**Kick-off: six-axis industrial robot arm, 6 kg at 1,510 mm**

Small metalworking and finishing shops want one robot that can spray, tend presses, load machines and do light welding. Exposed motors and cables clog with overspray or get burnt by spatter. We will build a floor-mounted six-axis arm with all its own motors and cables enclosed between the base connectors and the tool flange. Plan for 200 a year.

**Work**
- Payload 6 kg, its centre of mass up to 100 mm ahead of the tool flange and 50 mm off the flange's axis.
- Reach 1,510 mm, from the waist axis to the wrist centre.
- Repeatability 0.1 mm.

| Axis | Range | Speed |
|---|---|---|
| Waist | ±170° | 140°/s |
| Shoulder | 85° back to 155° forward of upright | 160°/s |
| Elbow | straight to 170° folded | 170°/s |
| Forearm roll | ±210° | 450°/s |
| Wrist bend | ±130° | 375°/s |
| Tool twist | ±2,700° | 550°/s |

**Fits into**
- Tool side: ISO 9409-1-40-4-M6.
- Floor side: a steel plate 450 mm square, M12 anchors.
- Mass 180 kg at most. One crane hook must lift it with all covers on.
- A separate cabinet, already chosen, gives three-phase 220 V motor power and 24 V. It can feed 5 kW of installed motors.

**Safety and service**
- When power fails, every axis holds its load.
- If control fails at full speed with full payload, waist, shoulder and elbow are caught mechanically just outside their range.
- The arm keeps its position count for a year in store, unplugged.
- Cables that flex in the waist will wear. They must be replaceable without disturbing those in the arm.

**Surroundings**
Dust, water-based overspray and weld spatter. No explosive atmosphere.

**Design reasoning**

### What the reach does to the shoulder

I set the shoulder 183 mm ahead of the waist axis, the upper arm at 660 mm, and the wrist centre 656 mm along a forearm that lies 120 mm off the elbow axis. Reach is 183 + 660 + √(656² + 120²) = 1,510 mm.

The worst holding case is the arm stretched flat. With estimated link masses (upper arm 21 kg, elbow 14.5, forearm 8.5, wrist 3), the shoulder carries 9.81 × (21×0.33 + 14.5×0.68 + 8.5×1.08 + 3×1.33 + 6×1.535) ≈ 384 N m. This decides the shoulder drive, and it makes every kilogram beyond the shoulder expensive.

### Where motors and cables can hide

| Choice | Taken | Rejected, and why |
|---|---|---|
| Cables through the waist | Tube on the axis, 38 mm bore, inside a hollow reducer | Curved slot in the deck: 340° of travel leaves 20° of deck |
| Waist motor | Beside the axis, driving a centre gear | On the axis: it blocks the cable tube |
| Upper arm | One hollow arm on the far side | Arm on both sides: it closes the side from which the shoulder and elbow motors come out |
| Twist motor | In line in the tilting wrist body | At the elbow, with shafts and bevel gears: their play goes straight to the tool |
| Waist stop | Lever that rocks between two buffers | Fixed stop: 20° at 134 mm radius is 47 mm of arc, too little for a 24 mm striker and two 40 mm buffers |
| Upper arm material | Aluminium | Iron: if half of the 21 kg is casting, it adds about 10×1.6×0.33×9.81 = 52 N m; only 28 are left |

The twist motor asks for a deep fork. The wrist's rear corner swings at about 87 mm, so the slot runs to 92 mm.

### Torque, axis by axis

| Axis | Holding load, N m | Drive rated / peak, N m | Motor and total ratio | Motor speed at full axis speed |
|---|---|---|---|---|
| Waist | none from gravity | 445 / 1,200 | 1.5 kW, 117:1 | 2,730 rpm |
| Shoulder | 384 | 412 / 1,029 | 1.5 kW, 126:1 | 3,360 rpm |
| Elbow | about 109 | 240 / 612 | 750 W, 126:1 | 3,570 rpm |
| Roll | 13 | 30 / 90 | 200 W, 66.7:1 | 5,000 rpm |
| Bend | 13 | 18 / 43 | 100 W, 80:1 | 5,000 rpm |
| Twist | 3 | 11 / 23 | 100 W, 50:1 | 4,580 rpm |

The three large joints get cycloidal reducers, whose own main bearings carry the links. Roll, bend and twist get strain-wave units with crossed-roller bearings. They are short, and the roll unit is hollow for the wrist's leads. Belts drive roll and bend, so their motors can lie beside the joint.

The arm's joints must not slip. Nine M10 screws at 73 N m clamp with about 36.5 kN each. On a 42 mm radius with friction of 0.15 they hold 2,070 N m, twice the shoulder's peak. The elbow's nine M8 at 37 N m hold 1,000, against 612. A steel ring spreads the heads' load over the aluminium.

In the shoulder and elbow mounts, motor and reducer seats are bored in one chucking, coaxial within 0.03 mm, because the input gear rides directly on the motor shaft.

### Catching a runaway arm

Stretched and loaded, the arm has about 39 kg m² about the shoulder: ½ × 39 × 2.79² ≈ 150 J. The shoulder buffer is 40 mm long and should stop it in 16 mm, a mean force of 9.4 kN. That leaves out the rotor, geared up 126:1, the motor's push until it is cut off, and gravity; these must be added on each axis, and the buffers sized for them, before release. A steel block on the turret turns one buffer squarely to each edge of the arm, which is solid there. I estimate 170 J at the waist and 45 J at the elbow. The elbow's two buffers sit on a lug and meet ears on the arm. Bend has a dowel running in a groove with a pad at each end.

### Cables that wind instead of stretch

The waist harness makes one loop in the base and rises through the tube, with 0.9 m free in all. Round the shoulder, two 9 mm trunks lie in a coil of nearly three turns at 95.5 mm radius. Fully forward, the coil tightens to 95.5 × 1,050/1,242 = 81 mm; a smooth drum keeps it off the reducer's screws. A little over two turns serve the elbow, and 1.3 m of coiled leads serve the roll.

Squeezed rubber grommets take the pull where flexing begins. Plugs on a plate under the turret cover part the waist harness from the arm's.

### Making 200 a year

Hollow, rounded housings at this number suit sand casting with machined seats. The pattern asks for 1.2° of draft, and machined faces get about 3 mm of stock, 2 mm on the small covers.

| Pieces | Material | Process |
|---|---|---|
| Base, turret | ductile iron | sand cast with 8 mm walls, milled |
| Upper arm, elbow housing, forearm tube, fork, wrist body, covers and caps | aluminium A356, T6 | sand cast, milled |
| Waist pinion, centre gear | 16MnCr5 | turned, hobbed, hardened, ground |
| Shoulder mount, guide tube, trunnion, tool flange | steel C45 | turned |
| Elbow, roll and twist mounts, forearm hub, nose, seal carrier, pulleys | aluminium 6061-T6 | turned |
| Cable collars | aluminium 6061-T6 | milled |
| Stop block, stop lug; stop lever | C45; 42CrMo4 | milled |
| Hatch, connector box, plates, arm covers, cable clamps | steel DC01 | laser cut, some bent |
| Clamp rings | steel S355 | laser cut |
| Coil drum; roll liner | PA6; acetal | moulded; turned |
| Lead clamp; battery board | NBR; FR4 | cut from sheet; board line |

Motors with brakes and absolute encoders, reducers, belts, seals, buffers, connectors, warning labels and the backup cell are bought.

### Building it and getting back in

The base stands on a frame that leaves its hatch free. The stop lever goes in, then the turret with its reducer, bolted from below. Guide tube, waist motor and harness plate follow from above. The shoulder drive enters from the far side and its motor from the near side, then the stop block and upper arm go on. Forearm and elbow are built on the bench and bolted to the arm. Harnesses go in along the way, with the collars that grip them; grease, zero setting, the remaining covers and two warning labels come last.

Shoulder and elbow motors come out under their caps. Each takes its brake along and would let the arm fall, so the service manual has upper arm and forearm slung or propped before either motor is unbolted. The roll belt is tensioned by a jack screw from outside and watched through a port.

### Check against the brief

| Target | Verdict |
|---|---|
| 6 kg payload | Holding torque met on the other axes, as tabled; not shown at the shoulder, which has only 7 % spare, on estimated masses: the links must be weighed, and lightened if need be. Heat of the closed-in motors to be tested |
| 1,510 mm reach | Met |
| Ranges | Met by joints and stops; not yet by the cable coils, which may rub with the shoulder fully back or the elbow fully folded; cable life at the ends to be tested |
| Speeds | To be tested; five motors run above their rated 3,000 rpm, so all six are of a type allowed 5,000 rpm |
| 0.1 mm repeatability | To be tested |
| Tool flange | Met: 40 mm circle, four M6 |
| 450 mm plate, M12 | Met: foot 386 mm square, eight anchors |
| 180 kg | Estimated at 165 kg; to be weighed |
| One hook, covers on | Met: M12 thread for an eye bolt rated 340 kg in the elbow's top pad; it hangs level only with the shoulder 5° back and the other axes at zero |
| 5 kW | Met: 4.15 kW |
| Holding without power | Met while the belts are whole: brakes give 703 N m at the waist, 1,512 at the shoulder, 403 at the elbow, 87 at roll, 26 at bend, 16 at twist |
| Mechanical stops | Fitted on all three axes; not shown to catch the arm until the energy sums are complete; energy to be tested |
| A year unplugged | Met: 8.5 Ah / 0.6 mA = 19 months |
| Separate waist harness | Met: two plugs and the earth screws part it from the arm's |
| Enclosure | Motors and cables: met. Felt closes the running gaps of waist, shoulder, elbow and roll, but bend and twist have none; tightness to be tested |

The trade-offs I accept:
- Roll has no hard stop; only the controller protects its leads.
- No hose or wire for the tool runs inside the arm; the user must lead them outside.
- The cored castings have heavy bosses that need risers and chills, so the first ones must be checked for voids.

The cable coils I don't accept yet. With the shoulder fully back or the elbow fully folded, the cable coil there grows until it has half a millimetre or less to the casting round it, so it may rub. The trunks' braided sleeves, not in the model, take still more. The coils' radii or the rooms round them must change.

One danger stays: a broken belt frees roll or bend from its brake, and the load can drop on someone. The service manual therefore has both belts changed every 4,000 running hours, two years of one shift, with the load off and the wrist propped; that they last so long is to be tested before release. A belt can still break early, so a yellow label of 74 × 52 mm on the elbow cap, and another on the upper arm's cover at the elbow, warn people on either side to keep out from under the load. Neither holds the load, so this stays open: roll and bend need a brake on the joint's side of the belt, or the buyer must say whether a fence will keep people out, which I have yet to ask.

design.py (build123d, millimetres) builds the pieces and their assembly, and ends with product, the parts list, where each made piece names the folder of its shop programs. Its other words: bodies: what moves as one, the first standing still; joins: how the copies of a body hold; joints: a tree, each at 0 in the pose drawn; holds_by: the pair that keeps a setting, or hand, or load; stops: copies that meet at the end of a range; couples: gears, screws, belts and cables; cables: drawn only; order: each copy with the way it comes from, and how far; show: about six seconds of the product at work; stands: false if it is held, hung or bolted down; mounted: what a wall, door or bench holds; bends: pressed aside as the other moves; yearly: how many are made in a year; spec: the ratings, loads, sizes and flows of such a product; drives: what moves each axis; tools: tool points with their payload; tolerances: datums, sizes and fits that matter, by piece. Part 1 of 7:

FILE: design.py
"""Six-axis industrial robot arm, 6 kg at 1510 mm, with all motors and cables enclosed.

Each piece is drawn in the frame of its link: y along the shoulder, elbow and bend axes, -x toward the tool, but in the upper arm +x toward the elbow.
"""

import math
from functools import cache
from typing import NamedTuple

from build123d import *


class Holes(NamedTuple):
    """Equal holes along one axis, from the level of their mouth to the end of their full diameter."""

    axis: str
    spots: list
    mouth: float
    end: float
    d: float
    kind: str = "through"  # through, flat (a seat or counterbore), thread (blind), nut (tapped through), pin (reamed, blind), sunk (countersunk for a screw of size d)


class Cap(NamedTuple):
    """A round cast cap with a chamfered crown, its screws sunk in flutes."""

    radius: float
    skirt: float
    crown: float
    height: float
    wall: float
    spots: list
    screw: int
    seat: float
    flute: float


class Motor(NamedTuple):
    """An AC servo motor with brake and encoder; its flange lies at 0."""

    frame: float
    corners: float
    length: float
    pilot: float
    pilot_height: float
    circle: float
    screw: int
    flange: float
    shaft: float
    shaft_length: float
    key: float
    grams: int
    rating: str


class Plug(NamedTuple):
    """A round panel connector with a square flange, and its place on the connector box."""

    spot: tuple
    flange: float
    flange_t: float
    pitch: float
    shell: float
    front: float
    body: float
    rear: float
    screw: int


class Clip(NamedTuple):
    """A P-clip: what it grips, its band, and how far its screw lies from its middle."""

    d: float
    t: float
    width: float
    reach: float
    screw: int


class Collar(NamedTuple):
    """Two like halves, which cross screws draw shut round a rubber grommet. Its eye is given by length and width, its spots are those of the screws that hold one half down."""

    eye: tuple
    length: float
    half: float
    t: float
    cross: int
    cross_at: float
    cross_l: int
    screw: int
    spots: list
    lip: float


class Buffer(NamedTuple):
    """A polyurethane buffer, bonded to a steel foot with a stud."""

    d: float
    length: float
    stud: int
    stud_length: float


class Post(NamedTuple):
    """A hexagon spacer, with a stud at one end and a thread in the other."""

    flats: float
    length: float
    screw: int
    stud_length: float


class Notch(NamedTuple):
    """A zero notch in the rim of a link: its place round the joint, the radius of its floor, and the levels between which it runs."""

    axis: str
    centre: tuple
    angle: float
    floor: float
    mouth: float
    end: float
    width: float = 6


def ring(count, circle, start=0, centre=(0, 0)):
    turns = [math.radians(start + 360 * k / count) for k in range(count)]
    return [(centre[0] + circle / 2 * math.cos(a), centre[1] + circle / 2 * math.sin(a)) for a in turns]


def polar(radius, angle, centre=(0, 0)):
    return ring(1, 2 * radius, angle, centre)[0]


def swung(spots, angle, centre=(0, 0)):
    """Spots turned about the origin, which then moves to the centre."""
    return [polar(v, angle + 90, polar(u, angle, centre)) for u, v in spots]


def grid(us, vs):
    return [(u, v) for u in us for v in vs]


SHOULDER = (-183, 392)
UPPER_ARM, ELBOW_OFFSET, FOREARM, FLANGE_AT = 660, 120, 656, 108
ARM_RISE, FOREARM_RISE, WRIST_BEND = 53, 31.7, 57
SHOULDER_FROM_UPRIGHT, ELBOW_FROM_SQUARE = ARM_RISE - 90, 90 - ARM_RISE - FOREARM_RISE
WAIST_RATIO, CYCLOID_RATIO, ROLL_RATIO, BEND_RATIO, TWIST_RATIO = 32.54, 126, 50, 80, 50  # of the reducers
WAIST_RANGE, SHOULDER_RANGE, ELBOW_RANGE, ROLL_RANGE, BEND_RANGE, TWIST_RANGE = (-170, 170), (-85, 155), (-90, 80), (-210, 210), (-130, 130), (-2700, 2700)

# ---- Shop standards
IRON, CAST_ALU, ALU, SHEET_STEEL, GEAR_STEEL = "ductile iron", "aluminium A356", "aluminium 6061-T6", "steel DC01", "case-hardening steel 16MnCr5"
TOUGH_STEEL, PLATE_STEEL = "alloy steel 42CrMo4", "structural steel S355"
CENTRE = (0, 0)
PITCH = {3: 0.5, 4: 0.7, 5: 0.8, 6: 1, 8: 1.25, 10: 1.5, 12: 1.75, 16: 2, 32: 1.5}
TAP_DRILL = {3: 2.5, 4: 3.3, 5: 4.2, 6: 5, 8: 6.8, 10: 8.5, 12: 10.2, 16: 14, 32: 30.5}
CLEAR = {3: 3.4, 4: 4.5, 5: 5.5, 6: 6.6, 8: 9, 10: 11, 12: 13.5}
HEAD = {3: 5.5, 4: 7, 5: 8.5, 6: 10, 8: 13, 10: 16, 12: 18, 16: 24}
KEY = {3: 2.5, 4: 3, 5: 4, 6: 5, 8: 6, 10: 8, 12: 10, 16: 14}
SEAT = {3: 6.5, 4: 8, 5: 10, 6: 11, 8: 15, 10: 18, 12: 20}
SUNK_HEAD, SUNK_KEY = 2.24, {3: 2, 4: 2.5, 6: 4}  # a countersunk head, in diameters of its screw
DRILL_POINT = 140
STOCK, PRINT = 3, 25  # castings: machining stock, length of core prints
DRAFT = 1.2  # cast walls lean from their parting
SLOPE = math.tan(math.radians(DRAFT))
CAP_STOCK, THIN_WALL = 2, 4
CLOSE_FIT, FIT, WIDE_FIT, WIDE_FROM = 0.02, 0.04, 0.1, 100  # play of a pilot in its seat; motors and the wrist have less, large ones more
DRIVE_FIT, DOWEL_FLOAT = 0.03, 0.5  # the hole that holds a dowel is reamed so much under its size; how far a dowel may lie off the middle of a slot
LEAD = 0.5  # lead-in chamfer
RING_LEAD = (1.15, 2)  # width and depth of the lead-in that an O-ring enters by, at 30 degrees

# ---- Servo motors
WAIST_MOTOR = Motor(100, 135, 182, 95, 3, 115, 8, 12, 19, 44, 6, 5300, "1.5 kW 4.77 N m, 6 N m brake")
SHOULDER_MOTOR = Motor(130, 165, 205, 110, 5, 145, 8, 13, 22, 55, 6, 8200, "1.5 kW 4.8 N m, 12 N m brake")
ELBOW_MOTOR = Motor(80, 104, 158, 70, 3, 90, 5, 8, 19, 35, 6, 3300, "750 W 2.39 N m, 3.2 N m brake")
ROLL_MOTOR = Motor(60, 79, 116, 50, 3, 70, 4, 6, 11, 30, 4, 1300, "200 W 0.64 N m, 1.3 N m brake")
WRIST_MOTOR = Motor(40, 54, 106, 30, 2.5, 46, 3, 5, 8, 25, 3, 650, "100 W 0.32 N m, 0.32 N m brake")
COLLAR, KEY_RISE, KEY_PLAY = 1, {3: 1.2, 4: 1.5, 6: 2.5}, 0.2  # how far the shaft's collar stands out of the pilot, and its key to DIN 6885 out of the shaft; the play over the key
REAR_SOCKET = (16, 10, 7)  # the two smallest motors have both sockets on their rear face: length, width, height

# ---- Hard stops. The buffers are met just beyond each range, and take the loaded arm at full speed (170, 150 and 45 J) in two fifths of their length
WAIST_BUFFER, SHOULDER_BUFFER, ELBOW_BUFFER = Buffer(40, 40, 8, 8), Buffer(50, 40, 10, 12), Buffer(25, 25, 6, 10)
BUFFER_FOOT, OVERRUN = 2.5, 1.5  # the steel foot's thickness; degrees from the end of a range to its buffer

# A screw head under the turret strikes a lever in the base. The lever rocks either way between two buffers, so both ends of the range have the full stroke
STRIKER_R, STRIKER = 134, 16
LEVER_OUT, LEVER_IN, LEVER_LOW, LEVER_TOP, LEVER_T = -145, -117, 20, 142, 20
LEVER_TIP, LEVER_TIP_T, LEVER_PIVOT, LEVER_BUFFER_AT, LEVER_SWING = 118, 16, 30, (-123, 92), 16
LEVER_THREAD = Holes("Y", [LEVER_BUFFER_AT], LEVER_T / 2, -LEVER_T / 2, WAIST_BUFFER.stud, "nut")
PIVOT_D, PIVOT_L, LEVER_PLAY = 10, 60, 1.2
LEVER_EYE = Holes("X", [(0, LEVER_PIVOT)], LEVER_OUT, LEVER_IN, PIVOT_D + 0.2)
LEVER_SLOT, LEVER_FRAME, LEVER_FRAME_END, TROUGH_FLOOR = 20.8, 32, -101, 66  # half widths of its slot through the deck and of the frame round that
ABUTMENT, ABUTMENT_T, ABUTMENT_TOP = LEVER_T / 2 + WAIST_BUFFER.length - 0.2, 24, 114

# A block on the turret's far side turns a buffer squarely to each edge of the upper arm; its x points away from the shoulder
BLOCK_ANGLE = sum(SHOULDER_RANGE) / 2 - 90
BLOCK_NOSE, BLOCK_BACK, BLOCK_TOP = 174, 228, 198
BLOCK_SEAT, BLOCK_SEAT_LEAN, BLOCK_SEAT_Y, BLOCK_SEAT_HALF = (190, 50), 27.5, 172, 26.5
BLOCK_SPOTS, BLOCK_PIN_SPOTS, BLOCK_HEADS = [(190, 0), *grid((212,), (-20, 20))], grid((214,), (-48, 48)), 166
BLOCK_STUD = Holes("X", [CENTRE], 0, SHOULDER_BUFFER.stud_length + 2, SHOULDER_BUFFER.stud, "thread")
ARM_LUG = (110, 170), 74  # where the buffer strikes, the arm is solid from its edge in to this depth

# A lug on the elbow housing carries two buffers, which meet two ears of the upper arm; its x points away from the elbow
LUG_ANGLE, LUG_R, LUG_HALF, LUG_W, LUG_CORNER, LUG_FOOT, LUG_TOP, LUG_BUFFER_Y, LUG_BOSS = 114, 103, 20, 24, 4, 76, 106, 95, 56
LUG_SPOTS = grid((LUG_R - 11, LUG_R + 11), (0,))
LUG_SEATS = Holes("Y", LUG_SPOTS, LUG_TOP, LUG_TOP - 9, SEAT[8], "flat")
LUG_HOLES = Holes("Y", LUG_SPOTS, LUG_SEATS.end, LUG_FOOT, CLEAR[8])
LUG_PLAN = (LUG_R - LUG_HALF, LUG_R + LUG_HALF), (-LUG_W / 2, LUG_W / 2)
LUG_STUD = Holes("Z", [(LUG_R, LUG_BUFFER_Y)], LUG_W / 2, -LUG_W / 2, ELBOW_BUFFER.stud, "nut")
LUG_THREADS = Holes("Y", [polar(r, LUG_ANGLE) for r, _ in LUG_SPOTS], LUG_FOOT, LUG_BOSS, 8, "nut")
EAR_ANGLES = (LUG_ANGLE - 90 + ELBOW_RANGE[0] - OVERRUN, LUG_ANGLE - 90 + ELBOW_RANGE[1] + OVERRUN)  # where the lug stands as it meets each, from the arm's middle line
EAR_TIP, EAR_T, EAR_ROOT = 119, 16, (40, 68)

# A dowel in the fork's far cheek runs in a groove of the wrist body, which has a pad at each end
BEND_STOP_R, BEND_STOP_D, BEND_STOP_L, BEND_GROOVE_W, BEND_GROOVE_DEPTH = 33, 8, 18, 10, 6
BEND_PAD_ANGLE = BEND_RANGE[1] + OVERRUN + 2 * math.degrees(math.asin((BEND_STOP_D + BEND_GROOVE_W) / 4 / BEND_STOP_R))

# ---- Base
FOOT, FOOT_T, FOOT_CORNER = 386, 15, 34
DRUM_R, BASE_H, IRON_WALL = 163, 142, 8
ANCHOR_OUT, ANCHOR_IN = 176, 137
ANCHORS = Holes("Z", grid((-ANCHOR_OUT, ANCHOR_OUT), (-ANCHOR_IN, ANCHOR_IN)) + grid((-ANCHOR_IN, ANCHOR_IN), (-ANCHOR_OUT, ANCHOR_OUT)), 0, FOOT_T, CLEAR[12])
FOOT_DOWELS = Holes("Z", grid((-160, 160), (-160,)), 0, 8, 10, "pin")
FOOT_THREAD = Holes("Z", [(51, -163)], 0, FOOT_T, 4, "nut")
DRUM_THREAD, DRUM_THREAD_ANGLES = Holes("X", [(0, 46)], DRUM_R, DRUM_R - 4, 4, "thread"), [-90 + side * angle for side in (-1, 1) for angle in (30, 41.5)]
HATCH_R, HATCH_SEAT_R, HATCH_DEPTH, SHEET = 120, 135, 5, 2
HATCH_THREADS = Holes("Z", ring(6, 255, 30), HATCH_DEPTH, FOOT_T, 4, "nut")
DECK_UNDER, DECK_TOP, DECK_PAD_R = 62, 76, 82
BOX_HALF, BOX_LOW, BOX_TOP, BOX_SEAT, BOX_END = 67, 18, 136, 165, 192  # a bent tray on a cast seat
BOX_T, BOX_BEND_R, BOX_SEAM = 3, 2, 0.5
BOX_MID, BOX_FACE = (BOX_LOW + BOX_TOP) / 2, BOX_SEAT + BOX_T
MOUTH_HALF, MOUTH_LOW, MOUTH_TOP, MOUTH_BACK, HOOD_WALL = 57, 35, 106, 105, 7  # a cast hood parts the room behind the plugs from the reducer's
BOX_THREADS = Holes("X", grid((-45, 45), (BOX_MID - 49, BOX_MID + 49)), BOX_SEAT, BOX_SEAT - 7, 4, "thread")
HATCH_WEEPS, WEEP_D, GUTTER = ring(4, 220), 6, (8, 3)  # what gets into the base leaves by the hatch and a gutter under the foot

# ---- Waist: a hollow cycloidal reducer, its shaft on the deck and its case under the turret
WAIST_FACE, WAIST_FLANGE, TURRET_LOW, WAIST_TOP = 82, 120, 144, 156
WAIST_SHAFT_D, WAIST_BODY_D, WAIST_FLANGE_D, WAIST_BORE = 144, 182, 222, 66
WAIST_RECESS = 4
WAIST_SHAFT_SPOTS, WAIST_CASE_SPOTS = ring(12, 118, 15), ring(8, 204, 22.5)
DECK_SEATS = Holes("Z", WAIST_SHAFT_SPOTS, DECK_UNDER - 1.5, DECK_UNDER + 1, SEAT[10], "flat")
DECK_HOLES = Holes("Z", WAIST_SHAFT_SPOTS, DECK_SEATS.end, WAIST_FACE, CLEAR[10])
TUBE_D, TUBE_BORE, TUBE_LOW, TUBE_NOSE, TUBE_TRACK = 48, 38, 63, (44, 5.5), 90  # its nose leads the seal on at 20 degrees; up to the last level it is hardened and ground
TUBE_SEAL_D, TUBE_SEAL_W, TUBE_SEAL_AT, DECK_BORE = 62, 8, 70, 54
MODULE, GEAR_TEETH, PINION_TEETH, BACKLASH = 2, 72, 20, 0.1
WAIST_MOTOR_AT = (MODULE * (GEAR_TEETH + PINION_TEETH) / 2, 0)
GEAR_LOW, GEAR_TOP = 163, 179
DECK_DRAINS = Holes("Z", ring(6, 204, 30), DECK_UNDER - 1, DECK_TOP, 8)  # drains, which also hold it on the machine
PIVOT_HOLE = Holes("X", LEVER_EYE.spots, -DRUM_R - 1, LEVER_FRAME_END + 1, PIVOT_D - DRIVE_FIT, "pin")
SUMP_PORT, SUMP_GROOVE = Holes("Z", [(0, 36)], DECK_UNDER, WAIST_FACE, 6, "nut"), 3  # old grease leaves just over the seal, and by a pipe through the far wall
SUMP_SEAT = Holes("Z", SUMP_PORT.spots, DECK_UNDER - 1.5, DECK_UNDER, SEAT[8], "flat")
DRAIN_THREAD, GREASE_PIPE_D = Holes("Y", [(0, 52)], DRUM_R + 1, DRUM_R - IRON_WALL - 2, 10, "nut"), 6
EARTH_THREAD = Holes("Z", [(75, -80)], DECK_UNDER - 4, DECK_TOP, 5, "nut")
EARTH_SEAT = Holes("Z", EARTH_THREAD.spots, EARTH_THREAD.mouth - 2, EARTH_THREAD.mouth, SEAT[10], "flat")
OUTER_EARTH = Holes("Z", [(60, 177)], FOOT_T - 1, 0, 6, "nut")  # for the second earth conductor, behind the drum
OUTER_EARTH_SEAT, EARTH_WASHER = Holes("Z", OUTER_EARTH.spots, FOOT_T + 1, OUTER_EARTH.mouth, SEAT[8], "flat"), (6.4, 12, 1.6)
LANE_R, BUNDLE_Z, HARNESS_CLIP, CLIP_R, CLIP_ANGLE = 11, 32, Clip(30, 2, 12, 27, 5), 100, 60  # the six cables lie on a circle round the earth lead; the clip holds them near the plugs
HARNESS_SEAT = BUNDLE_Z + HARNESS_CLIP.d / 2 + HARNESS_CLIP.t
HARNESS_THREAD = Holes("Z", [polar(CLIP_R - HARNESS_CLIP.reach, CLIP_ANGLE)], HARNESS_SEAT, HARNESS_SEAT + 11, HARNESS_CLIP.screw, "thread")
HARNESS_PAD = Holes("Z", HARNESS_THREAD.spots, HARNESS_SEAT - 2, HARNESS_SEAT, SEAT[10], "flat")

# ---- Turret
TURRET_R, TURRET_HALF, LEDGE, TURRET_TOP, TURRET_FRONT = 162, 137, 160, 300, -91
FLOOR_UNDER, FLOOR_TOP, FLOOR_PAD, RING_R = 188, 200, 206, 114
BARREL_R, BARREL_BORE, BARREL_NEAR, BARREL_FAR = 114.5, 105, -170, 139
GUSSET_FOOT, GUSSET_ANGLE, POCKET_FLOOR = 200, 39, 77
COVER_FRONT, COVER_GAP = -66, 4.4  # a foam strip fills the gap between two cast faces
TOP_AT, TOP_SLOPE, TOP_HALF, TOP_R, SIDE_CHAMFER, REAR_CHAMFER = 435, 9.5, 110, 124, 25, 44
COVER_WALL, COVER_SEAT, FLUTE_W, FLUTE_IN = 5, 317, 19, 7
FLUTES = [((x, s * (TURRET_HALF - FLUTE_IN)), s * 90) for x in (-6, 66) for s in (-1, 1)] + [(polar(TURRET_R - FLUTE_IN, a), a) for a in (-27, 27)]
COVER_SPOTS = [spot for spot, _ in FLUTES]
COVER_THREADS = Holes("Z", COVER_SPOTS, TURRET_TOP, TURRET_TOP - 11, 5, "thread")
COVER_HOLES = Holes("Z", COVER_SPOTS, TURRET_TOP, COVER_SEAT, CLEAR[5])
COVER_SEATS = Holes("Z", COVER_SPOTS, COVER_SEAT + 2.5, COVER_SEAT, 12, "flat")
WAIST_CASE_THREADS = Holes("Z", WAIST_CASE_SPOTS, TURRET_LOW, TURRET_LOW + 20, 10, "thread")
STRIKER_THREAD = Holes("Z", [(STRIKER_R, 0)], TURRET_LOW, TURRET_LOW + 29, STRIKER, "thread")
WAIST_MOTOR_THREADS = Holes("Z", ring(4, WAIST_MOTOR.circle, 45, WAIST_MOTOR_AT), FLOOR_PAD, FLOOR_PAD - 11, 8, "thread")
MOTOR_PAD = (-45, WAIST_MOTOR_AT[0] + 51.5), (-52, 52), 10  # along, across, and its corners
MOTOR_SEAT = FLOOR_PAD - WAIST_MOTOR.pilot_height - 2  # an O-ring lies under the motor's pilot
PINION_ROOM_R, PINION_ROOM_FLOOR, TUBE_SEAT_D, TUBE_FLANGE_D, TUBE_FLANGE_T = 26, 155, 54, 78, 6
TUBE_THREADS = Holes("Z", ring(4, 66, 45), FLOOR_PAD, FLOOR_PAD - 10, 5, "thread")
WAIST_GREASE = Holes("Z", [(0, 68)], FLOOR_PAD, FLOOR_UNDER, 8, "nut")  # the inlet
TURRET_CLAMP_HOLES = Holes("Z", [polar(102, a) for a in (-125, -45, 45, 125)], TURRET_LOW, FLOOR_TOP, 8)  # they hold it on the machine
CLAMP_LUG_ANGLES = (90, 180, 270)  # the lugs let the shoulder motor pass, and a key reach its screws
BARREL_CLAMP_HOLES = Holes("Y", [polar(75, a, SHOULDER) for a in CLAMP_LUG_ANGLES], BARREL_NEAR + 7, BARREL_NEAR + 16, 8)  # they hold it on the machine
SHOULDER_CAP = Cap(111, 16, 86, 48, 5, ring(6, 209, 30), 5, 10, 14)
SHOULDER_CAP_THREADS = Holes("Y", ring(6, 209, 30, SHOULDER), BARREL_NEAR, BARREL_NEAR + 11, 5, "thread")
SHOULDER_CAP_BOSS_D, SHOULDER_CAP_BOSS_END = 13, BARREL_NEAR + 20  # the barrel keeps its wall to the rim, with a boss behind each of the cap's screws

# ---- Shoulder drive: mount and cycloidal reducer go into the barrel from the far side, the motor from the near one
SHOULDER_SEAT, SHOULDER_MOUNT_D, SHOULDER_MOUNT_T, SHOULDER_MOUNT_L, SHOULDER_SEAT_R = 52, 202, 16, 50, 85
SHOULDER_FLANGE = SHOULDER_SEAT + SHOULDER_MOUNT_T
SHOULDER_PASS = -30  # where the trunk cables cross the mount
SHOULDER_MOUNT_SPOTS = ring(12, 186, SHOULDER_PASS)[1:]
SHOULDER_MOUNT_THREADS = Holes("Y", [(SHOULDER[0] + u, SHOULDER[1] + v) for u, v in SHOULDER_MOUNT_SPOTS], SHOULDER_SEAT, SHOULDER_SEAT - 22, 8, "nut")
BLOCK_PAD, BLOCK_PAD_INSIDE = ((BLOCK_NOSE + 1, BLOCK_BACK + 2), (-60, 60), 10), 105  # the pad under the stop block: along, across, its corners; where the bosses behind its threads end
BLOCK_SEATS = Holes("Y", BLOCK_SPOTS, BLOCK_TOP, BLOCK_HEADS, SEAT[12], "flat")
BLOCK_HOLES = Holes("Y", BLOCK_SPOTS, BLOCK_HEADS, BARREL_FAR, CLEAR[12])
BLOCK_PIN, BLOCK_SLOT = [Holes("Y", [spot], BARREL_FAR, BARREL_FAR + 13, 10, "pin") for spot in BLOCK_PIN_SPOTS]
BLOCK_THREADS = Holes("Y", swung(BLOCK_SPOTS, BLOCK_ANGLE, SHOULDER), BARREL_FAR, BARREL_FAR - 21, 12, "thread")
BLOCK_PAD_PINS = Holes("Y", swung(BLOCK_PIN_SPOTS, BLOCK_ANGLE, SHOULDER), BARREL_FAR, BARREL_FAR - 12, BLOCK_PIN.d - DRIVE_FIT, "pin")


class Cycloid(NamedTuple):
    """A two-stage cycloidal reducer; its case flange bears at 0."""

    flange_d: float
    flange_t: float
    body_d: float
    pilot_l: float
    shaft_d: float
    face: float
    spots: list
    screw: int
    out_spots: list
    out_screw: int
    pin_r: float
    pin: float
    pin_l: float


SHOULDER_GEAR = Cycloid(159, 24, 136, 15, 118, 50, ring(16, 147, 11.25), 6, ring(9, 84), 10, 50, 10, 24)
ELBOW_GEAR = Cycloid(133, 22, 113, 13, 94, 49, ring(16, 123, 11.25), 5, ring(9, 64), 8, 39, 8, 20)

# ---- Elbow housing
HOUSING_R, HOUSING_FRONT, HOUSING_REAR, ALU_WALL = 80, -172, 78, 7
NECK_R, NECK_HALF, NECK_FRONT, NECK_REAR, NECK_FACE = 79, 79.5, 32, 14, 82
PAD_FROM, PAD_TO, PAD_TOP, NECK_BLEND = -51, 34, 180, 25
# The robot is lifted by an eye bolt DIN 580 M12 (340 kg) in the top of the pad, which lies over its centre of mass with the shoulder 5 degrees back and the other axes at zero. A plug keeps the thread clean
LIFT_THREAD = Holes("Z", [((PAD_FROM + PAD_TO) / 2, 68)], PAD_TOP, PAD_TOP - 22, 12, "thread")
LIFT_SEAT, LIFT_STOCK, LIFT_BOSS = ((PAD_FROM - 2, PAD_TO + 2), (51, NECK_FACE + 14), 10), 1.5, (24, 146)  # the faced seat: along, across, its corners; the boss under it: diameter, lower end
ROLL_AXIS = (0, ELBOW_OFFSET)
ELBOW_CAP = Cap(76, 62, 52, 108, 4, ring(6, 141, 45), 4, 22, 12)
REAR_CAP = Cap(79.5, 19, 71, 27, 4, ring(6, 146), 4, 8, 12)
ELBOW_CAP_THREADS = Holes("Y", ELBOW_CAP.spots[:1] + ELBOW_CAP.spots[2:], -NECK_FACE, -NECK_FACE + 10, 4, "thread")
ELBOW_CAP_OPEN_THREAD = Holes("Y", ELBOW_CAP.spots[1:2], -NECK_FACE, -NECK_FACE + 12, 4, "nut")  # beside the roll motor
ELBOW_CAP_BOSS_D, ELBOW_CAP_BOSS_END = 10, -NECK_FACE + 15  # the neck keeps its wall to the rim, with a boss behind each of the cap's screws
REAR_CAP_THREADS = Holes("X", ring(6, 146, 0, ROLL_AXIS), HOUSING_REAR, HOUSING_REAR - 10, 4, "thread")
REAR_BORE_R, STRIP_R = 67.5, 71
STRIP_THREADS = Holes("X", ring(2, 2 * STRIP_R, 90, ROLL_AXIS), HOUSING_REAR, HOUSING_REAR - 8, 3, "thread")  # for the strip that carries the trunks' connectors
PAD_THREADS = Holes("Y", grid((-36, 19), (ELBOW_OFFSET + 46,)), NECK_FACE, NECK_FACE - 12, 6, "thread")  # for the user's valves
ELBOW_SEAT, ELBOW_WEB, ELBOW_MOUNT_T, ELBOW_MOUNT_L, ELBOW_MOUNT_D, CHAMBER_R = 13, 17, 18, 42, 106, 71
ELBOW_FLANGE = ELBOW_SEAT + ELBOW_MOUNT_T
ELBOW_CASE_THREADS = Holes("Y", ELBOW_GEAR.spots, ELBOW_SEAT, ELBOW_SEAT - ELBOW_WEB, ELBOW_GEAR.screw, "nut")
HOUSING_CLAMP_HOLES = Holes("Y", ring(4, 114, 45), ELBOW_SEAT, ELBOW_SEAT - ELBOW_WEB, 4.5)  # they hold it on the machine
ELBOW_PASS_R, ELBOW_PASS_ANGLES = 62, (70, 110)  # where the trunk cables pass the reducer
ELBOW_PASS = [polar(ELBOW_PASS_R, angle) for angle in ELBOW_PASS_ANGLES]
TIE_POST_SPOTS, TIE_POST, TIE_Y = ELBOW_GEAR.spots[3:5], (5.3, 9, 28), 78  # each is tied to a sleeve on a long case screw

# ---- Upper arm
ARM_NEAR, ARM_PART, ARM_FAR, ARM_PAD = 142, 196, 205, 207
HUB_R, ELBOW_HUB_R, ARM_ROOT, ARM_WAIST = 116, 83, (40, 103), (330, 85)
CREASE, RAMP_END, RAMP_Y, ELBOW_RIM = 335, 580, 108, 85
ARM_BLEND, ARM_EDGE = 60, 5  # radii: from the shoulder hub into the arm, and along its edges
ARM_COVER, ARM_WINDOW, ARM_WINDOW_AT, WINDOW_CORNER = (350, 132), (84, 68), 220, 24  # the windows keep clear of the bosses' plates
ARM_COVER_AT, ARM_COVER_SCREWS = (ARM_COVER[0] - ARM_COVER[1]) / 2, ARM_COVER[1] / 2 - 6.5
ARM_COVER_SPOTS = grid((-ARM_COVER_AT, 0, ARM_COVER_AT), (-ARM_COVER_SCREWS, ARM_COVER_SCREWS)) + ring(2, 2 * (ARM_COVER_AT + ARM_COVER_SCREWS))
ARM_COVER_PLACES = (ARM_COVER_AT, UPPER_ARM - ARM_COVER_AT)
ARM_COVER_THREADS = Holes("Y", [(x + u, v) for x in ARM_COVER_PLACES for u, v in ARM_COVER_SPOTS], ARM_PAD, ARM_PAD - 8, 4, "thread")
BOSS_FLOOR, BOSS_RECESS = 21, 4
SHOULDER_FACE, ELBOW_FACE = SHOULDER_FLANGE + SHOULDER_GEAR.face, ELBOW_FLANGE + ELBOW_GEAR.face


class Boss(NamedTuple):
    """A boss of the upper arm: its seat on a reducer, the level and radius of the hub round it, and its own radii at the seat, above it and in its well."""

    spot: tuple
    face: float
    gear: Cycloid
    rim: float
    hub: float
    outer: float
    neck: float
    inner: float


ARM_BOSSES = [Boss(CENTRE, SHOULDER_FACE, SHOULDER_GEAR, BARREL_FAR + 2, HUB_R, 66, 65.5, 54), Boss((UPPER_ARM, 0), ELBOW_FACE, ELBOW_GEAR, ELBOW_RIM, ELBOW_HUB_R, 53, 50, 42)]
ARM_HOLES = [Holes("Y", swung(b.gear.out_spots, 0, b.spot), b.face, b.face + BOSS_FLOOR, CLEAR[b.gear.out_screw]) for b in ARM_BOSSES]
ARM_PINS = [Holes("Y", [polar(b.gear.pin_r, 180, b.spot)], b.face, b.face + b.gear.pin_l / 2 + 1, b.gear.pin, "flat") for b in ARM_BOSSES]  # slots that point to the axis
ARM_GREASE = [Holes("Y", [b.spot], b.face, b.face + BOSS_FLOOR, 8, "nut") for b in ARM_BOSSES]  # the outlets; the inlets are on the motor's side of each reducer
FACE_RING, CLAMP_RING_T = 40, 4  # the O-ring lies between the outlet and the screws, whose heads bear on a steel ring
ARM_PLATE, PLATE_END, PLATE_RUN_OUT, ROOT_R = 187, 150, 230, 8  # each boss stands on a thick plate, which ties it to both edges and runs out along the arm; the radius at its root
ARM_FIXTURE_HOLES = Holes("Y", grid((86,), (-42, 42)) + grid((UPPER_ARM - 60,), (-22, 22)), ARM_PAD, ARM_PLATE - 1, 8)  # they hold it on the machine
CLAMP_SPAN, CLAMP_W, CLAMP_T, CLAMP_GAP, CLAMP_H, CLAMP_L = 42, 12, 1.5, 21, 8.4, 54  # lower than the cables are thick
ARM_CLAMP_Y, ARM_CLAMP_AT = 160, (ARM_WINDOW_AT + 5, UPPER_ARM - ARM_WINDOW_AT - 5)
ARM_CLAMP_THREADS = Holes("Y", grid(ARM_CLAMP_AT, (-CLAMP_SPAN / 2, CLAMP_SPAN / 2)), ARM_CLAMP_Y, ARM_CLAMP_Y - 9, 4, "thread")
ARM_EARTH = Holes("Y", [(198, 20)], ARM_CLAMP_Y, ARM_CLAMP_Y - 9, 5, "thread")
ARM_EARTH_SEAT = Holes("Y", ARM_EARTH.spots, ARM_CLAMP_Y + 2.5, ARM_CLAMP_Y, SEAT[10], "flat")

# ---- Roll drive: belt and hollow strain-wave unit
ROLL_SEAT, ROLL_MOUNT_D, ROLL_MOUNT_T, ROLL_SEAT_R, HUB_ROOM_R = -122, 140, 12, 57, 74
ROLL_FLANGE = ROLL_SEAT - ROLL_MOUNT_T
ROLL_MOUNT_SPOTS = ring(12, 127)
ROLL_MOUNT_THREADS = Holes("X", [(u, ELBOW_OFFSET + v) for u, v in ROLL_MOUNT_SPOTS], ROLL_SEAT, ROLL_SEAT + 16, 5, "nut")

# ---- Forearm tube and fork
CONE_REAR, CONE_LIP, CONE_FRONT, FOREARM_R, FOREARM_WALL = -174, -180, -222, 58, 6
FORK_END, FORK_HALF, FORK_H, HEAD_R, SLOT_HALF, SLOT_END = 216, 62, 45, 55, 35, 92
COVER_FLAT, COVER_CROWN, TAPER_FROM, TAPER_HALF = 70, 84, 152, 45
HEAD_BLEND, BULGE_BLEND = 30, 16
FOREARM_FRONT = FORK_END - FOREARM
CONE_SPOTS, KEY_WAY_D = ring(6, 122, 15), 11  # its screws go in from the rear, through ways in the roll mount
CONE_THREADS = Holes("X", CONE_SPOTS, CONE_REAR, CONE_REAR - 18, 6, "thread")
CONE_PIN = Holes("X", [(66, 0)], CONE_REAR, CONE_REAR - 9, 6, "pin")
CONE_SIDE_THREAD, CONE_SIDE_ANGLES = Holes("Y", [(-185, 0)], HOUSING_R, HOUSING_R - 10, 5, "thread"), range(20, 360, 60)
HUB_PILOT_D, HUB_PILOT_L, FORK_PILOT_D, FORK_PILOT_L, END_WALL = 108, 6, 60, 5, 14
FORK_SPIGOT_D, FORK_SPOTS = FORK_PILOT_D - WIDE_FIT, grid((-30, 30), (-30, 30))
END_HOLES = Holes("X", FORK_SPOTS, FOREARM_FRONT, FOREARM_FRONT + END_WALL, CLEAR[6])
END_PIN = Holes("X", [(0, 38)], FOREARM_FRONT, FOREARM_FRONT + 7, 5, "pin")
FORK_THREADS = Holes("X", FORK_SPOTS, FORK_END, FORK_END - 13, 6, "thread")
FORK_PIN = Holes("X", END_PIN.spots, FORK_END, FORK_END - 8, END_PIN.d - DRIVE_FIT, "pin")
FORK_CABLE_WAY = Holes("X", [(0, 0)], FORK_END + FORK_PILOT_L, FORK_END - 30, 24)
FORK_COVER_END, BULGE_R, BULGE_HALF, BULGE_LEAN = 166, 41, 28, 27
FORK_COVER_SPOTS = [polar(48.5, a) for a in (125, 235)] + grid((62, 146), (-39.5, 39.5))
FORK_COVER_SEAT = FORK_HALF + 4.5
FORK_COVER_THREADS = [Holes("Y", FORK_COVER_SPOTS, s * FORK_HALF, s * (FORK_HALF - 8), 3, "thread") for s in (-1, 1)]
FORK_COVER_HOLES = Holes("Y", FORK_COVER_SPOTS, FORK_HALF, FORK_COVER_SEAT, CLEAR[3])
FORK_COVER_SEATS = Holes("Y", FORK_COVER_SPOTS, COVER_FLAT, FORK_COVER_SEAT, SEAT[3], "flat")

# ---- Bend drive: belt and strain-wave unit in the near cheek, trunnion in the far one
BEND_FACE, BEND_SEAT, BEND_PILOT_D, BEND_FLANGE_D, BEND_FLANGE_T, BEND_OUT_D = -31, -48, 62, 79, 8, 46
CHEEK_ROOM_R, BEND_MOTOR_AT, BEND_PLATE_SEAT, PLATE_T = 41, (120, 0), -45, 4
BEND_CASE_THREADS = Holes("Y", ring(8, 71, 22.5), BEND_SEAT, -SLOT_HALF, 4, "nut")
BEND_PLATE_THREADS = Holes("Y", grid((105, 135), (-27.5, 27.5)), BEND_PLATE_SEAT, BEND_PLATE_SEAT + 11, 4, "nut")
MOTOR_ROOM = (98, 192, 22)  # from, to, half height
PLATE_ROOM, PLATE_ROOM_CORNER, CHEEK_POCKET = (94, 146, 34), 4, 33
TRUNNION_SEAT, TRUNNION_D, TRUNNION_FLANGE_D, TRUNNION_T, TRUNNION_BORE = 48, 50, 74, 5, 28
TRUNNION_THREADS = Holes("Y", ring(4, 62, 45), TRUNNION_SEAT, TRUNNION_SEAT - 8, 4, "thread")
TRUNNION_HOLES = Holes("Y", TRUNNION_THREADS.spots, TRUNNION_SEAT + TRUNNION_T, TRUNNION_SEAT, CLEAR[4])
BEARING_BORE, BEARING_D, BEARING_W, BEARING_SEAT = 35, 47, 7, 26  # ball bearing 6807
BEARING_SEAT_D, JOURNAL_D = BEARING_D - 0.02, BEARING_BORE - 0.02  # N7 and g6: the outer ring is pressed in, the inner one slides
TRUNNION_BUSH = (25, 21, 35, 1.5)  # it lines the leads' way: bore, length, its flange and the flange's thickness
BEND_STOP_HOLE = Holes("Y", [(BEND_STOP_R, 0)], TRUNNION_SEAT, SLOT_HALF - STOCK, BEND_STOP_D - DRIVE_FIT, "pin")
LEAD_CLIP, LEAD_CLIP_AT = Clip(10, 1.2, 9, 11, 3), (72, 7)  # it squeezes a grommet round the twist motor's leads in the far cheek
LEAD_CLIP_THREAD = Holes("Y", [(LEAD_CLIP_AT[0], LEAD_CLIP_AT[1] - LEAD_CLIP.reach)], FORK_HALF, FORK_HALF - 8, LEAD_CLIP.screw, "thread")

# ---- Wrist body
WRIST_HALF, NOSE_R, WRIST_FRONT, TAIL_R, WRIST_REAR, WRIST_END = 34, 46, -58, 42, 57, 82
WRIST_ROOM = (43, 56)
BEND_OUT_PIN_SPOT, *BEND_OUT_SPOTS = ring(9, 32)  # a dowel and eight screws, whose heads bear on captive washers
BEND_OUT_PIN, CAPTIVE_WASHER = Holes("Y", [BEND_OUT_PIN_SPOT], BEND_FACE, BEND_FACE + 5.5, 6, "flat"), (9, 0.8)
BEND_OUT_SEATS = Holes("Y", BEND_OUT_SPOTS, -WRIST_ROOM[0] / 2, -WRIST_ROOM[0] / 2 - 4, CAPTIVE_WASHER[0] + 0.5, "flat")
BEND_OUT_HOLES = Holes("Y", BEND_OUT_SPOTS, BEND_FACE, BEND_OUT_SEATS.end, CLEAR[4])
NOSE_SPOTS, TAIL_SPOTS = grid((-19, 19), (-34.5, 34.5)), grid((-15, 15), (-33.5, 33.5))
NOSE_THREADS = Holes("X", NOSE_SPOTS, WRIST_FRONT, WRIST_FRONT + 10, 4, "thread")
TAIL_THREADS = Holes("X", TAIL_SPOTS, WRIST_REAR, WRIST_REAR - 8, 3, "thread")
TAIL_SEATS = Holes("X", TAIL_SPOTS, WRIST_END, WRIST_REAR + 7, SEAT[3], "flat")
TAIL_HOLES = Holes("X", TAIL_SPOTS, WRIST_REAR, TAIL_SEATS.end, CLEAR[3])
TWIST_PILOT_D, TWIST_MOTOR_AT, TWIST_SEAT, TWIST_FACE = 58, -42, -66, -88
LEAD_CLAMP_T, WRIST_LEADS = 8, grid((-6.5, 6.5), (22.6,))  # a rubber block in the body's mouth grips the twist motor's leads

# ---- Belts, pulleys and the roll drive's pieces
BELT_PITCH, BELT_T, BELT_LINE, GROOVE_D, GROOVE_SINK = 3, 1.3, 0.38, 2, 0.2  # HTD 3M
ROLL_BELT_W, BEND_BELT_W = 12, 6  # they bear 135 and 67 N; the motors pull 112 and 59 N at their drives' peak
LIP_D, LIP_OUT = 3, 1  # a wider cutter, set further out, eases the tips of the teeth
ORING_CORD = 2.5


class Pulley(NamedTuple):
    """A toothed pulley; its teeth begin at 0, and its hub, which is also the belt's flange, lies below."""

    teeth: int
    bore: float
    hub_d: float
    hub_l: float
    width: float
    key: int


# Three pulleys are keyed, and drawn against their shaft's collar by a washer and a screw. The fourth is screwed by its web to the end of the roll reducer's hollow shaft
ROLL_PULLEY, ROLL_MOTOR_PULLEY = Pulley(48, 38, 52, 4, 14, 0), Pulley(36, ROLL_MOTOR.shaft, 38, 13, 14, ROLL_MOTOR.key)
BEND_PULLEY, BEND_MOTOR_PULLEY = [Pulley(24, WRIST_MOTOR.shaft, 26, hub_l, 9, WRIST_MOTOR.key) for hub_l in (2, 13)]
ROLL_WASHER, BEND_WASHER = (4.3, 16, 2), (3.2, 12, 1.5)  # bore, diameter, thickness
ROLL_PULLEY_HOLES, ROLL_WEB_BORE, BEND_COLLAR_D = Holes("Z", ring(6, 33.5), ROLL_PULLEY.width, ROLL_PULLEY.width / 2, CLEAR[3]), 27, 11
ROLL_BELT, BEND_BELT = -92, -66  # the middle planes of the belts
ROLL_CENTRES, ROLL_MOTOR_WAY, MOTOR_POST = 53.7, 230, Post(10, 50, 5, 10)
ROLL_MOTOR_AT, ROLL_PLATE_AT = polar(ROLL_CENTRES, ROLL_MOTOR_WAY), ROLL_SEAT + MOTOR_POST.length
POST_SPOTS = [polar(50, ROLL_MOTOR_WAY + a) for a in (-75, 75)]  # the motor's plate swings about the first
ROLL_MOTOR_ROOM = 5.5  # to the cast webs: the slot's 3 mm either way, and what the casting scatters
JACK_PAD, JACK_AT, JACK_L = 39.5, -49, 40  # a jack screw in the far wall pushes the plate's other end, and so tensions the belt
JACK_THREAD = Holes("Y", [(ROLL_PLATE_AT + PLATE_T / 2, ELBOW_OFFSET + JACK_AT)], NECK_HALF, NECK_HALF - ALU_WALL - 1.5, 6, "nut")
BELT_PORT, BELT_PORT_D, BELT_PORT_SEAT = (-89, ELBOW_OFFSET - 8), 32, 78.5  # through it the belt is seen, guided and measured
BELT_PORT_HOLES = Holes("Y", [BELT_PORT], HOUSING_R + 1, BELT_PORT_SEAT, BELT_PORT_D + 8, "flat"), Holes("Y", [BELT_PORT], BELT_PORT_SEAT, HOUSING_R - 2 * ALU_WALL, BELT_PORT_D, "nut")
PORT_PLUG_L, PORT_PLUG_HEAD = 6, (36, 3)  # a blanking plug M32 x 1.5 to EN 60423 shuts it
ROLL_FLANGE_D, ROLL_FLANGE_T, ROLL_PILOT_D, ROLL_PILOT_L, ROLL_OUT_D, ROLL_FACE = 110, 18, 84, 6, 85, -172
ROLL_CASE_THREADS = Holes("X", ring(12, 101, 15), ROLL_FLANGE, ROLL_SEAT, 4, "nut")
ROLL_MOUNT_HOLES = Holes("X", ROLL_MOUNT_SPOTS, ROLL_FLANGE, ROLL_SEAT, CLEAR[5])
KEY_WAYS = Holes("X", CONE_SPOTS, ROLL_FLANGE, ROLL_SEAT, KEY_WAY_D)
POST_THREADS = Holes("X", POST_SPOTS, ROLL_FLANGE, ROLL_SEAT, 5, "nut")
ROLL_PLATE_THREADS = Holes("Z", ring(4, ROLL_MOTOR.circle, 45, ROLL_MOTOR_AT), PLATE_T, 0, ROLL_MOTOR.screw, "nut")
BEND_PLATE_MOTOR_THREADS = Holes("Z", ring(4, WRIST_MOTOR.circle, 45, BEND_MOTOR_AT), PLATE_T, 0, WRIST_MOTOR.screw, "nut")
HUB_REAR, HUB_FRONT = -160, CONE_REAR - HUB_PILOT_L
HUB_HOLES = Holes("X", ring(12, 73, 15), HUB_FRONT, ROLL_FACE, CLEAR[4])
HUB_CONE_HOLES = Holes("X", CONE_SPOTS, CONE_REAR, HUB_REAR, CLEAR[6])
HUB_PIN = Holes("X", CONE_PIN.spots, CONE_REAR, CONE_REAR + 8, CONE_PIN.d - DRIVE_FIT, "pin")
LINER_D, LINER_BORE, LINER_END, LINER_FLANGE_D, LINER_T = 25, 20, -80, 48, 4
LINER_THREADS = Holes("X", ring(3, 38, 90), HUB_FRONT, ROLL_FACE, 3, "nut")
LINER_HOLES = Holes("X", LINER_THREADS.spots, HUB_FRONT - LINER_T, HUB_FRONT, CLEAR[3])

# ---- Waist gears and guide tube
SLEEVE_PILOT_D, GEAR_WEB, GEAR_RECESS_D, PINION_HUB_D = 58, 8, 120, 34
GEAR_HOLES = Holes("Z", ring(6, 72), GEAR_LOW + GEAR_WEB, GEAR_LOW, CLEAR[5])
PINION_TOP, PINION_LOW = FLOOR_PAD - WAIST_MOTOR.pilot_height - COLLAR, FLOOR_PAD - WAIST_MOTOR.shaft_length - 0.5  # it is drawn against the shaft's collar
END_WASHER = (32, 4)  # by a countersunk washer and an M6 screw
TUBE_HOLES = Holes("Z", TUBE_THREADS.spots, FLOOR_PAD + TUBE_FLANGE_T, FLOOR_PAD, CLEAR[5])
TUBE_SHANK_TOP, TUBE_GROOVE = FLOOR_PAD - 14, (FLOOR_PAD - 8, 3.15, 2)  # the O-ring's groove: middle, width, depth

# ---- Mounts of the shoulder and elbow drives
SHOULDER_MOTOR_AT, ELBOW_MOTOR_AT = SHOULDER_FLANGE - SHOULDER_MOUNT_L, ELBOW_FLANGE - ELBOW_MOUNT_L
SHOULDER_SEAL, ELBOW_SEAL, SEAL_AT = (38, 55, 7), (32, 72, 7), 11  # shaft, seat, width; its place from the motor's flange
CARRIER_SEAT, CARRIER_TIGHT, CARRIER_AT, CARRIER_L = 112, 0.06, 7, 15  # the shoulder's seal sits in a pressed-in carrier, so that the mount's bore only narrows
SHOULDER_MOUNT_HOLES = Holes("Y", SHOULDER_MOUNT_SPOTS, SHOULDER_FLANGE, SHOULDER_SEAT, CLEAR[8])
SHOULDER_CASE_THREADS = Holes("Y", SHOULDER_GEAR.spots, SHOULDER_FLANGE, SHOULDER_FLANGE - 13, SHOULDER_GEAR.screw, "thread")
SHOULDER_MOTOR_THREADS = Holes("Y", ring(4, SHOULDER_MOTOR.circle, 45), SHOULDER_MOTOR_AT, SHOULDER_MOTOR_AT + 14, SHOULDER_MOTOR.screw, "thread")
NOTCH = (82.5, 116), (-15.5, 15.5), 5  # for the trunk cables: from and to outward, across, and its corners
ELBOW_MOUNT_HOLES = Holes("Y", ELBOW_GEAR.spots, ELBOW_FLANGE, ELBOW_SEAT, CLEAR[ELBOW_GEAR.screw])
ELBOW_MOTOR_THREADS = Holes("Y", ring(4, ELBOW_MOTOR.circle, 45), ELBOW_MOTOR_AT, ELBOW_MOTOR_AT + 10, ELBOW_MOTOR.screw, "thread")
SHOULDER_INLET = Holes("Y", [polar(75, 270)], SHOULDER_MOTOR_AT, SHOULDER_MOTOR_AT + 10, 6, "thread")  # grease comes by a pipe from under each motor's cap
SCALLOP_D, SCALLOP_W, SCALLOP_R = 22, 4, 65  # it opens the shoulder's inlet into the reducer's seat
SHOULDER_INLET_WAY = Holes("Y", SHOULDER_INLET.spots, SHOULDER_MOTOR_AT, SHOULDER_FLANGE - SHOULDER_GEAR.pilot_l - 1 + SCALLOP_W, TAP_DRILL[6], "flat")
ELBOW_INLET = Holes("Y", [polar(47, 270)], ELBOW_MOTOR_AT, ELBOW_FLANGE - ELBOW_GEAR.pilot_l - 1, 6, "nut")
SHOULDER_PIPE_L, ELBOW_PIPE_L, PIPE_THREAD = 205, 80, 7

# ---- Twist drive
TWIST_CASE_D, TWIST_CASE_L, TWIST_SPIGOT_D, TWIST_OUT_D = 62, 14, 44, 46
TWIST_CASE_THREADS = Holes("X", ring(8, 54, 22.5), TWIST_SEAT, TWIST_SEAT + 7, 3, "thread")
TWIST_MOTOR_THREADS = Holes("X", ring(4, WRIST_MOTOR.circle, 45), TWIST_MOTOR_AT, TWIST_MOTOR_AT - 6, WRIST_MOTOR.screw, "thread")
TWIST_MOUNT_HOLES = Holes("X", NOSE_SPOTS, TWIST_SEAT, WRIST_FRONT, CLEAR[4])

# ---- Nose
NOSE_FLAT, NOSE_CONE, NOSE_END, NOSE_END_R = 33.5, -70, -87, 33
NOSE_SEATS = Holes("X", NOSE_SPOTS, NOSE_END, NOSE_CONE, SEAT[4], "flat")
NOSE_HOLES = Holes("X", NOSE_SPOTS, NOSE_CONE, TWIST_SEAT, CLEAR[4])

# ---- Tool flange to ISO 9409-1-40-4-M6: rim 50 h8, recess 25 H7, four M6 and a pin hole 6 H7 on a circle of 40
TOOL_D, TOOL_RECESS_D, TOOL_RECESS, TOOL_CIRCLE = 50, 25, 10, 40
TOOL_THREADS = Holes("X", ring(4, TOOL_CIRCLE, 45), -FLANGE_AT, -FLANGE_AT + 10, 6, "thread")
TOOL_PIN = Holes("X", [polar(TOOL_CIRCLE / 2, 90)], -FLANGE_AT, -FLANGE_AT + 7, 6, "pin")
TOOL_HOLES = Holes("X", ring(6, 18), -FLANGE_AT + TOOL_RECESS, TWIST_FACE, CLEAR[3])
FLANGE_PIN = Holes("X", [polar(17, 270)], TWIST_FACE, TWIST_FACE - 6.5, 4, "flat")  # a slot that clocks it on the reducer

# ---- What the connector box carries
POWER_PLUG = Plug((-29, BOX_MID), 57.2, 3.2, 44.5, 50.8, 20.6, 47, 17, 4)  # MIL-DTL-5015, shell 32
SIGNAL_PLUG = Plug((38, BOX_MID), 40, 3.2, 32, 32, 14, 28, 26, 3)  # fingers find 27 or more above and below each mating nut
PLUGS = (POWER_PLUG, SIGNAL_PLUG)
PLUG_THREADS = [Holes("X", swung(grid(*[(-p.pitch / 2, p.pitch / 2)] * 2), 0, p.spot), BOX_FACE, BOX_SEAT, p.screw, "nut") for p in PLUGS]
EARTH_BAR, BAR_AT, BAR_WAYS = (66, 8, 9), (-18, 45), [7.5 * (k - 2.5) for k in range(6)]  # length, height, depth; its place; its six terminals
BAR_THREADS = Holes("X", swung(grid((-28, 28), (0,)), 0, BAR_AT), BOX_SEAT, BOX_FACE, 4, "nut")

# ---- The harness plate stands on four posts over the guide tube. It anchors the waist's cables, and carries the trunks' connectors and the encoders' backup under the hood
TUBE_POST, HARNESS_PLATE_T, GREASE_HOLE_D = Post(8, 100, 5, 14), 3, 20
HARNESS_PLATE = [(-62, -60), (-62, 80), (-22, 80), (6, 114), (50, 114), (50, 70), (38, 58), (38, -110), (-6, -110)]
HARNESS_PLATE_AT = FLOOR_PAD + TUBE_FLANGE_T + TUBE_POST.length
HARNESS_PLATE_TOP = HARNESS_PLATE_AT + HARNESS_PLATE_T
TURRET_PLUGS = {name: Plug(spot, 36.5, 2.5, 28.6, 34, 44.5, 27, 30, 3) for name, spot in (("Power", (28, 94)), ("Signal", (-42, 58)))}  # CPC shell 17, as mated
PLUG_SLOTS, PLUG_SLOT_W = {"Power": 90, "Signal": 180}, 11  # each trunk is laid in from the plate's edge
TURRET_PLUG_THREADS = {name: Holes("Z", swung(grid(*[(-p.pitch / 2, p.pitch / 2)] * 2), 0, p.spot), HARNESS_PLATE_T, 0, p.screw, "nut") for name, p in TURRET_PLUGS.items()}
PLATE_EARTH = Holes("Z", [(-8, 44), (-48, -24)], HARNESS_PLATE_T, 0, 5, "nut")  # the base's earth lead ends on one screw, and the arm's begins on the other
BOARD, BOARD_AT, BOARD_T, BOARD_HOLES, STANDOFF_D, STANDOFF_L = (88, 26), (-8, -50), 1.6, grid((-39, 39), (0,)), 4.2, 12
CELL_SOCKETS, SOCKET_PITCH = grid((-31,), (4, -5)), 2.5  # on the board, by their first pins: one for the cell, one for its successor
BACKUP_SOCKETS = {"trunk": ((2, -4), 4), "shoulder": ((20, -4), 1), "waist": ((29, -4), 1)}  # by their first pins, and how many encoders each feeds
CELL_AT, CELL_D, CELL_L = (11, -82), 26.2, 50
CELL_CLIP = Clip(CELL_D - 0.1, 1.5, 12, 20, 4)
CLIP_THREAD = Holes("Z", [(CELL_AT[0], CELL_AT[1] - CELL_CLIP.reach)], HARNESS_PLATE_T, 0, CELL_CLIP.screw, "nut")

# ---- Zero marks, on the far side or below: at each axis's zero a gauge pin lies in a pair of notches, or passes a pair of holes
BASE_NOTCH, TURRET_NOTCH = Notch("Z", CENTRE, 90, 158.5, BASE_H, BASE_H - 10), Notch("Z", CENTRE, 90, 158.5, TURRET_LOW, TURRET_LOW + 10)
BARREL_NOTCH, HUB_NOTCH = Notch("Y", SHOULDER, 270, 109.5, BARREL_FAR, BARREL_FAR - 8), Notch("Y", CENTRE, 180, 109.5, BARREL_FAR + 2, ARM_NEAR + 4)
NECK_NOTCH, SKIRT_NOTCH = Notch("Y", CENTRE, 300, 75, NECK_FACE, NECK_FACE - 8), Notch("Y", (UPPER_ARM, 0), 210, 75, ELBOW_RIM, ELBOW_RIM + 8)
HOUSING_NOTCH, CONE_NOTCH = Notch("X", ROLL_AXIS, 0, 77.5, HOUSING_FRONT, HOUSING_FRONT + 8), Notch("X", CENTRE, 0, 77.5, CONE_REAR, CONE_LIP - 5)
FORK_ZERO = Holes("Y", [polar(48, 90)], FORK_HALF, SLOT_HALF - STOCK, 5, "pin")
WRIST_ZERO = Holes("Y", FORK_ZERO.spots, WRIST_HALF, WRIST_HALF - 6, FORK_ZERO.d, "pin")
NOSE_NOTCH, FLANGE_NOTCH = Notch("X", CENTRE, 270, 24, NOSE_END, NOSE_END + 1.5, 3), Notch("X", CENTRE, 270, 23.8, TWIST_FACE + 3, TWIST_FACE - 5, 3)

# ---- Harness and dust seals
TRUNK_D, EARTH_D, TAG_L, TAG_RISE = 9, 3.6, 17, 2.8
POWER_JOINT, SIGNAL_JOINT = (52, 33, 11.6, 30), (37, 25, 8.3, -24)  # each trunk ends in a 24-pole in-line connector: width, length, height, and its place on the strip
STRIP_W, STRIP_T, TIE_W, TIE_AT = 24, 1.5, 3.6, 5
TRUNK_SPREAD, TRUNK_R, LEAD_D, LEAD_R, LEAD_SPREAD = 6.6, 90.5, 4, 4.2, 2.15  # the trunks cross the shoulder mount on both sides of the earth lead; the wrist's leads lie on a small circle, or side by side
LANES = {330: 8, 30: 6, 270: 8, 90: 6, 210: TRUNK_D, 150: TRUNK_D}  # place on the circle, and diameter, of each cable in the waist
EARTH_PASS = polar(TRUNK_R, SHOULDER_PASS)
GRIP = 0.4  # rubber is this much tighter than its cables, and the wrist's block than its hole
FELT_W, FOAM_T = 5, 6

# ---- A broken belt can drop the load: a label on each side of the arm keeps people from under it
WARNING_LABEL = (74, 52, 0.5)  # length, width, thickness

# ---- Where a cable begins to flex, a collar squeezes its grommet, which has a lip on each side
WAIST_COLLAR = Collar((40, 40), 76, 30, 12, 4, 31, 40, TUBE_POST.screw, TUBE_THREADS.spots[:2], 2)
TRUNK_COLLAR = Collar((27, 13), 58, 9.5, 10, 3, 17.3, 16, 3, [(24, 4)], 1.4)
LEAD_COLLAR = Collar((17.2, 17.2), 52, 11.5, 10, 3, 13, 20, 3, [(21, 6)], 3.2)
COLLAR_SLIT, COLLAR_CORNER, SQUEEZE, LIP_T = 0.6, 4, 0.04, 2.5  # a grommet is 4 % larger than its eye
GROMMET_TOP = HARNESS_PLATE_TOP + WAIST_COLLAR.t + LIP_T
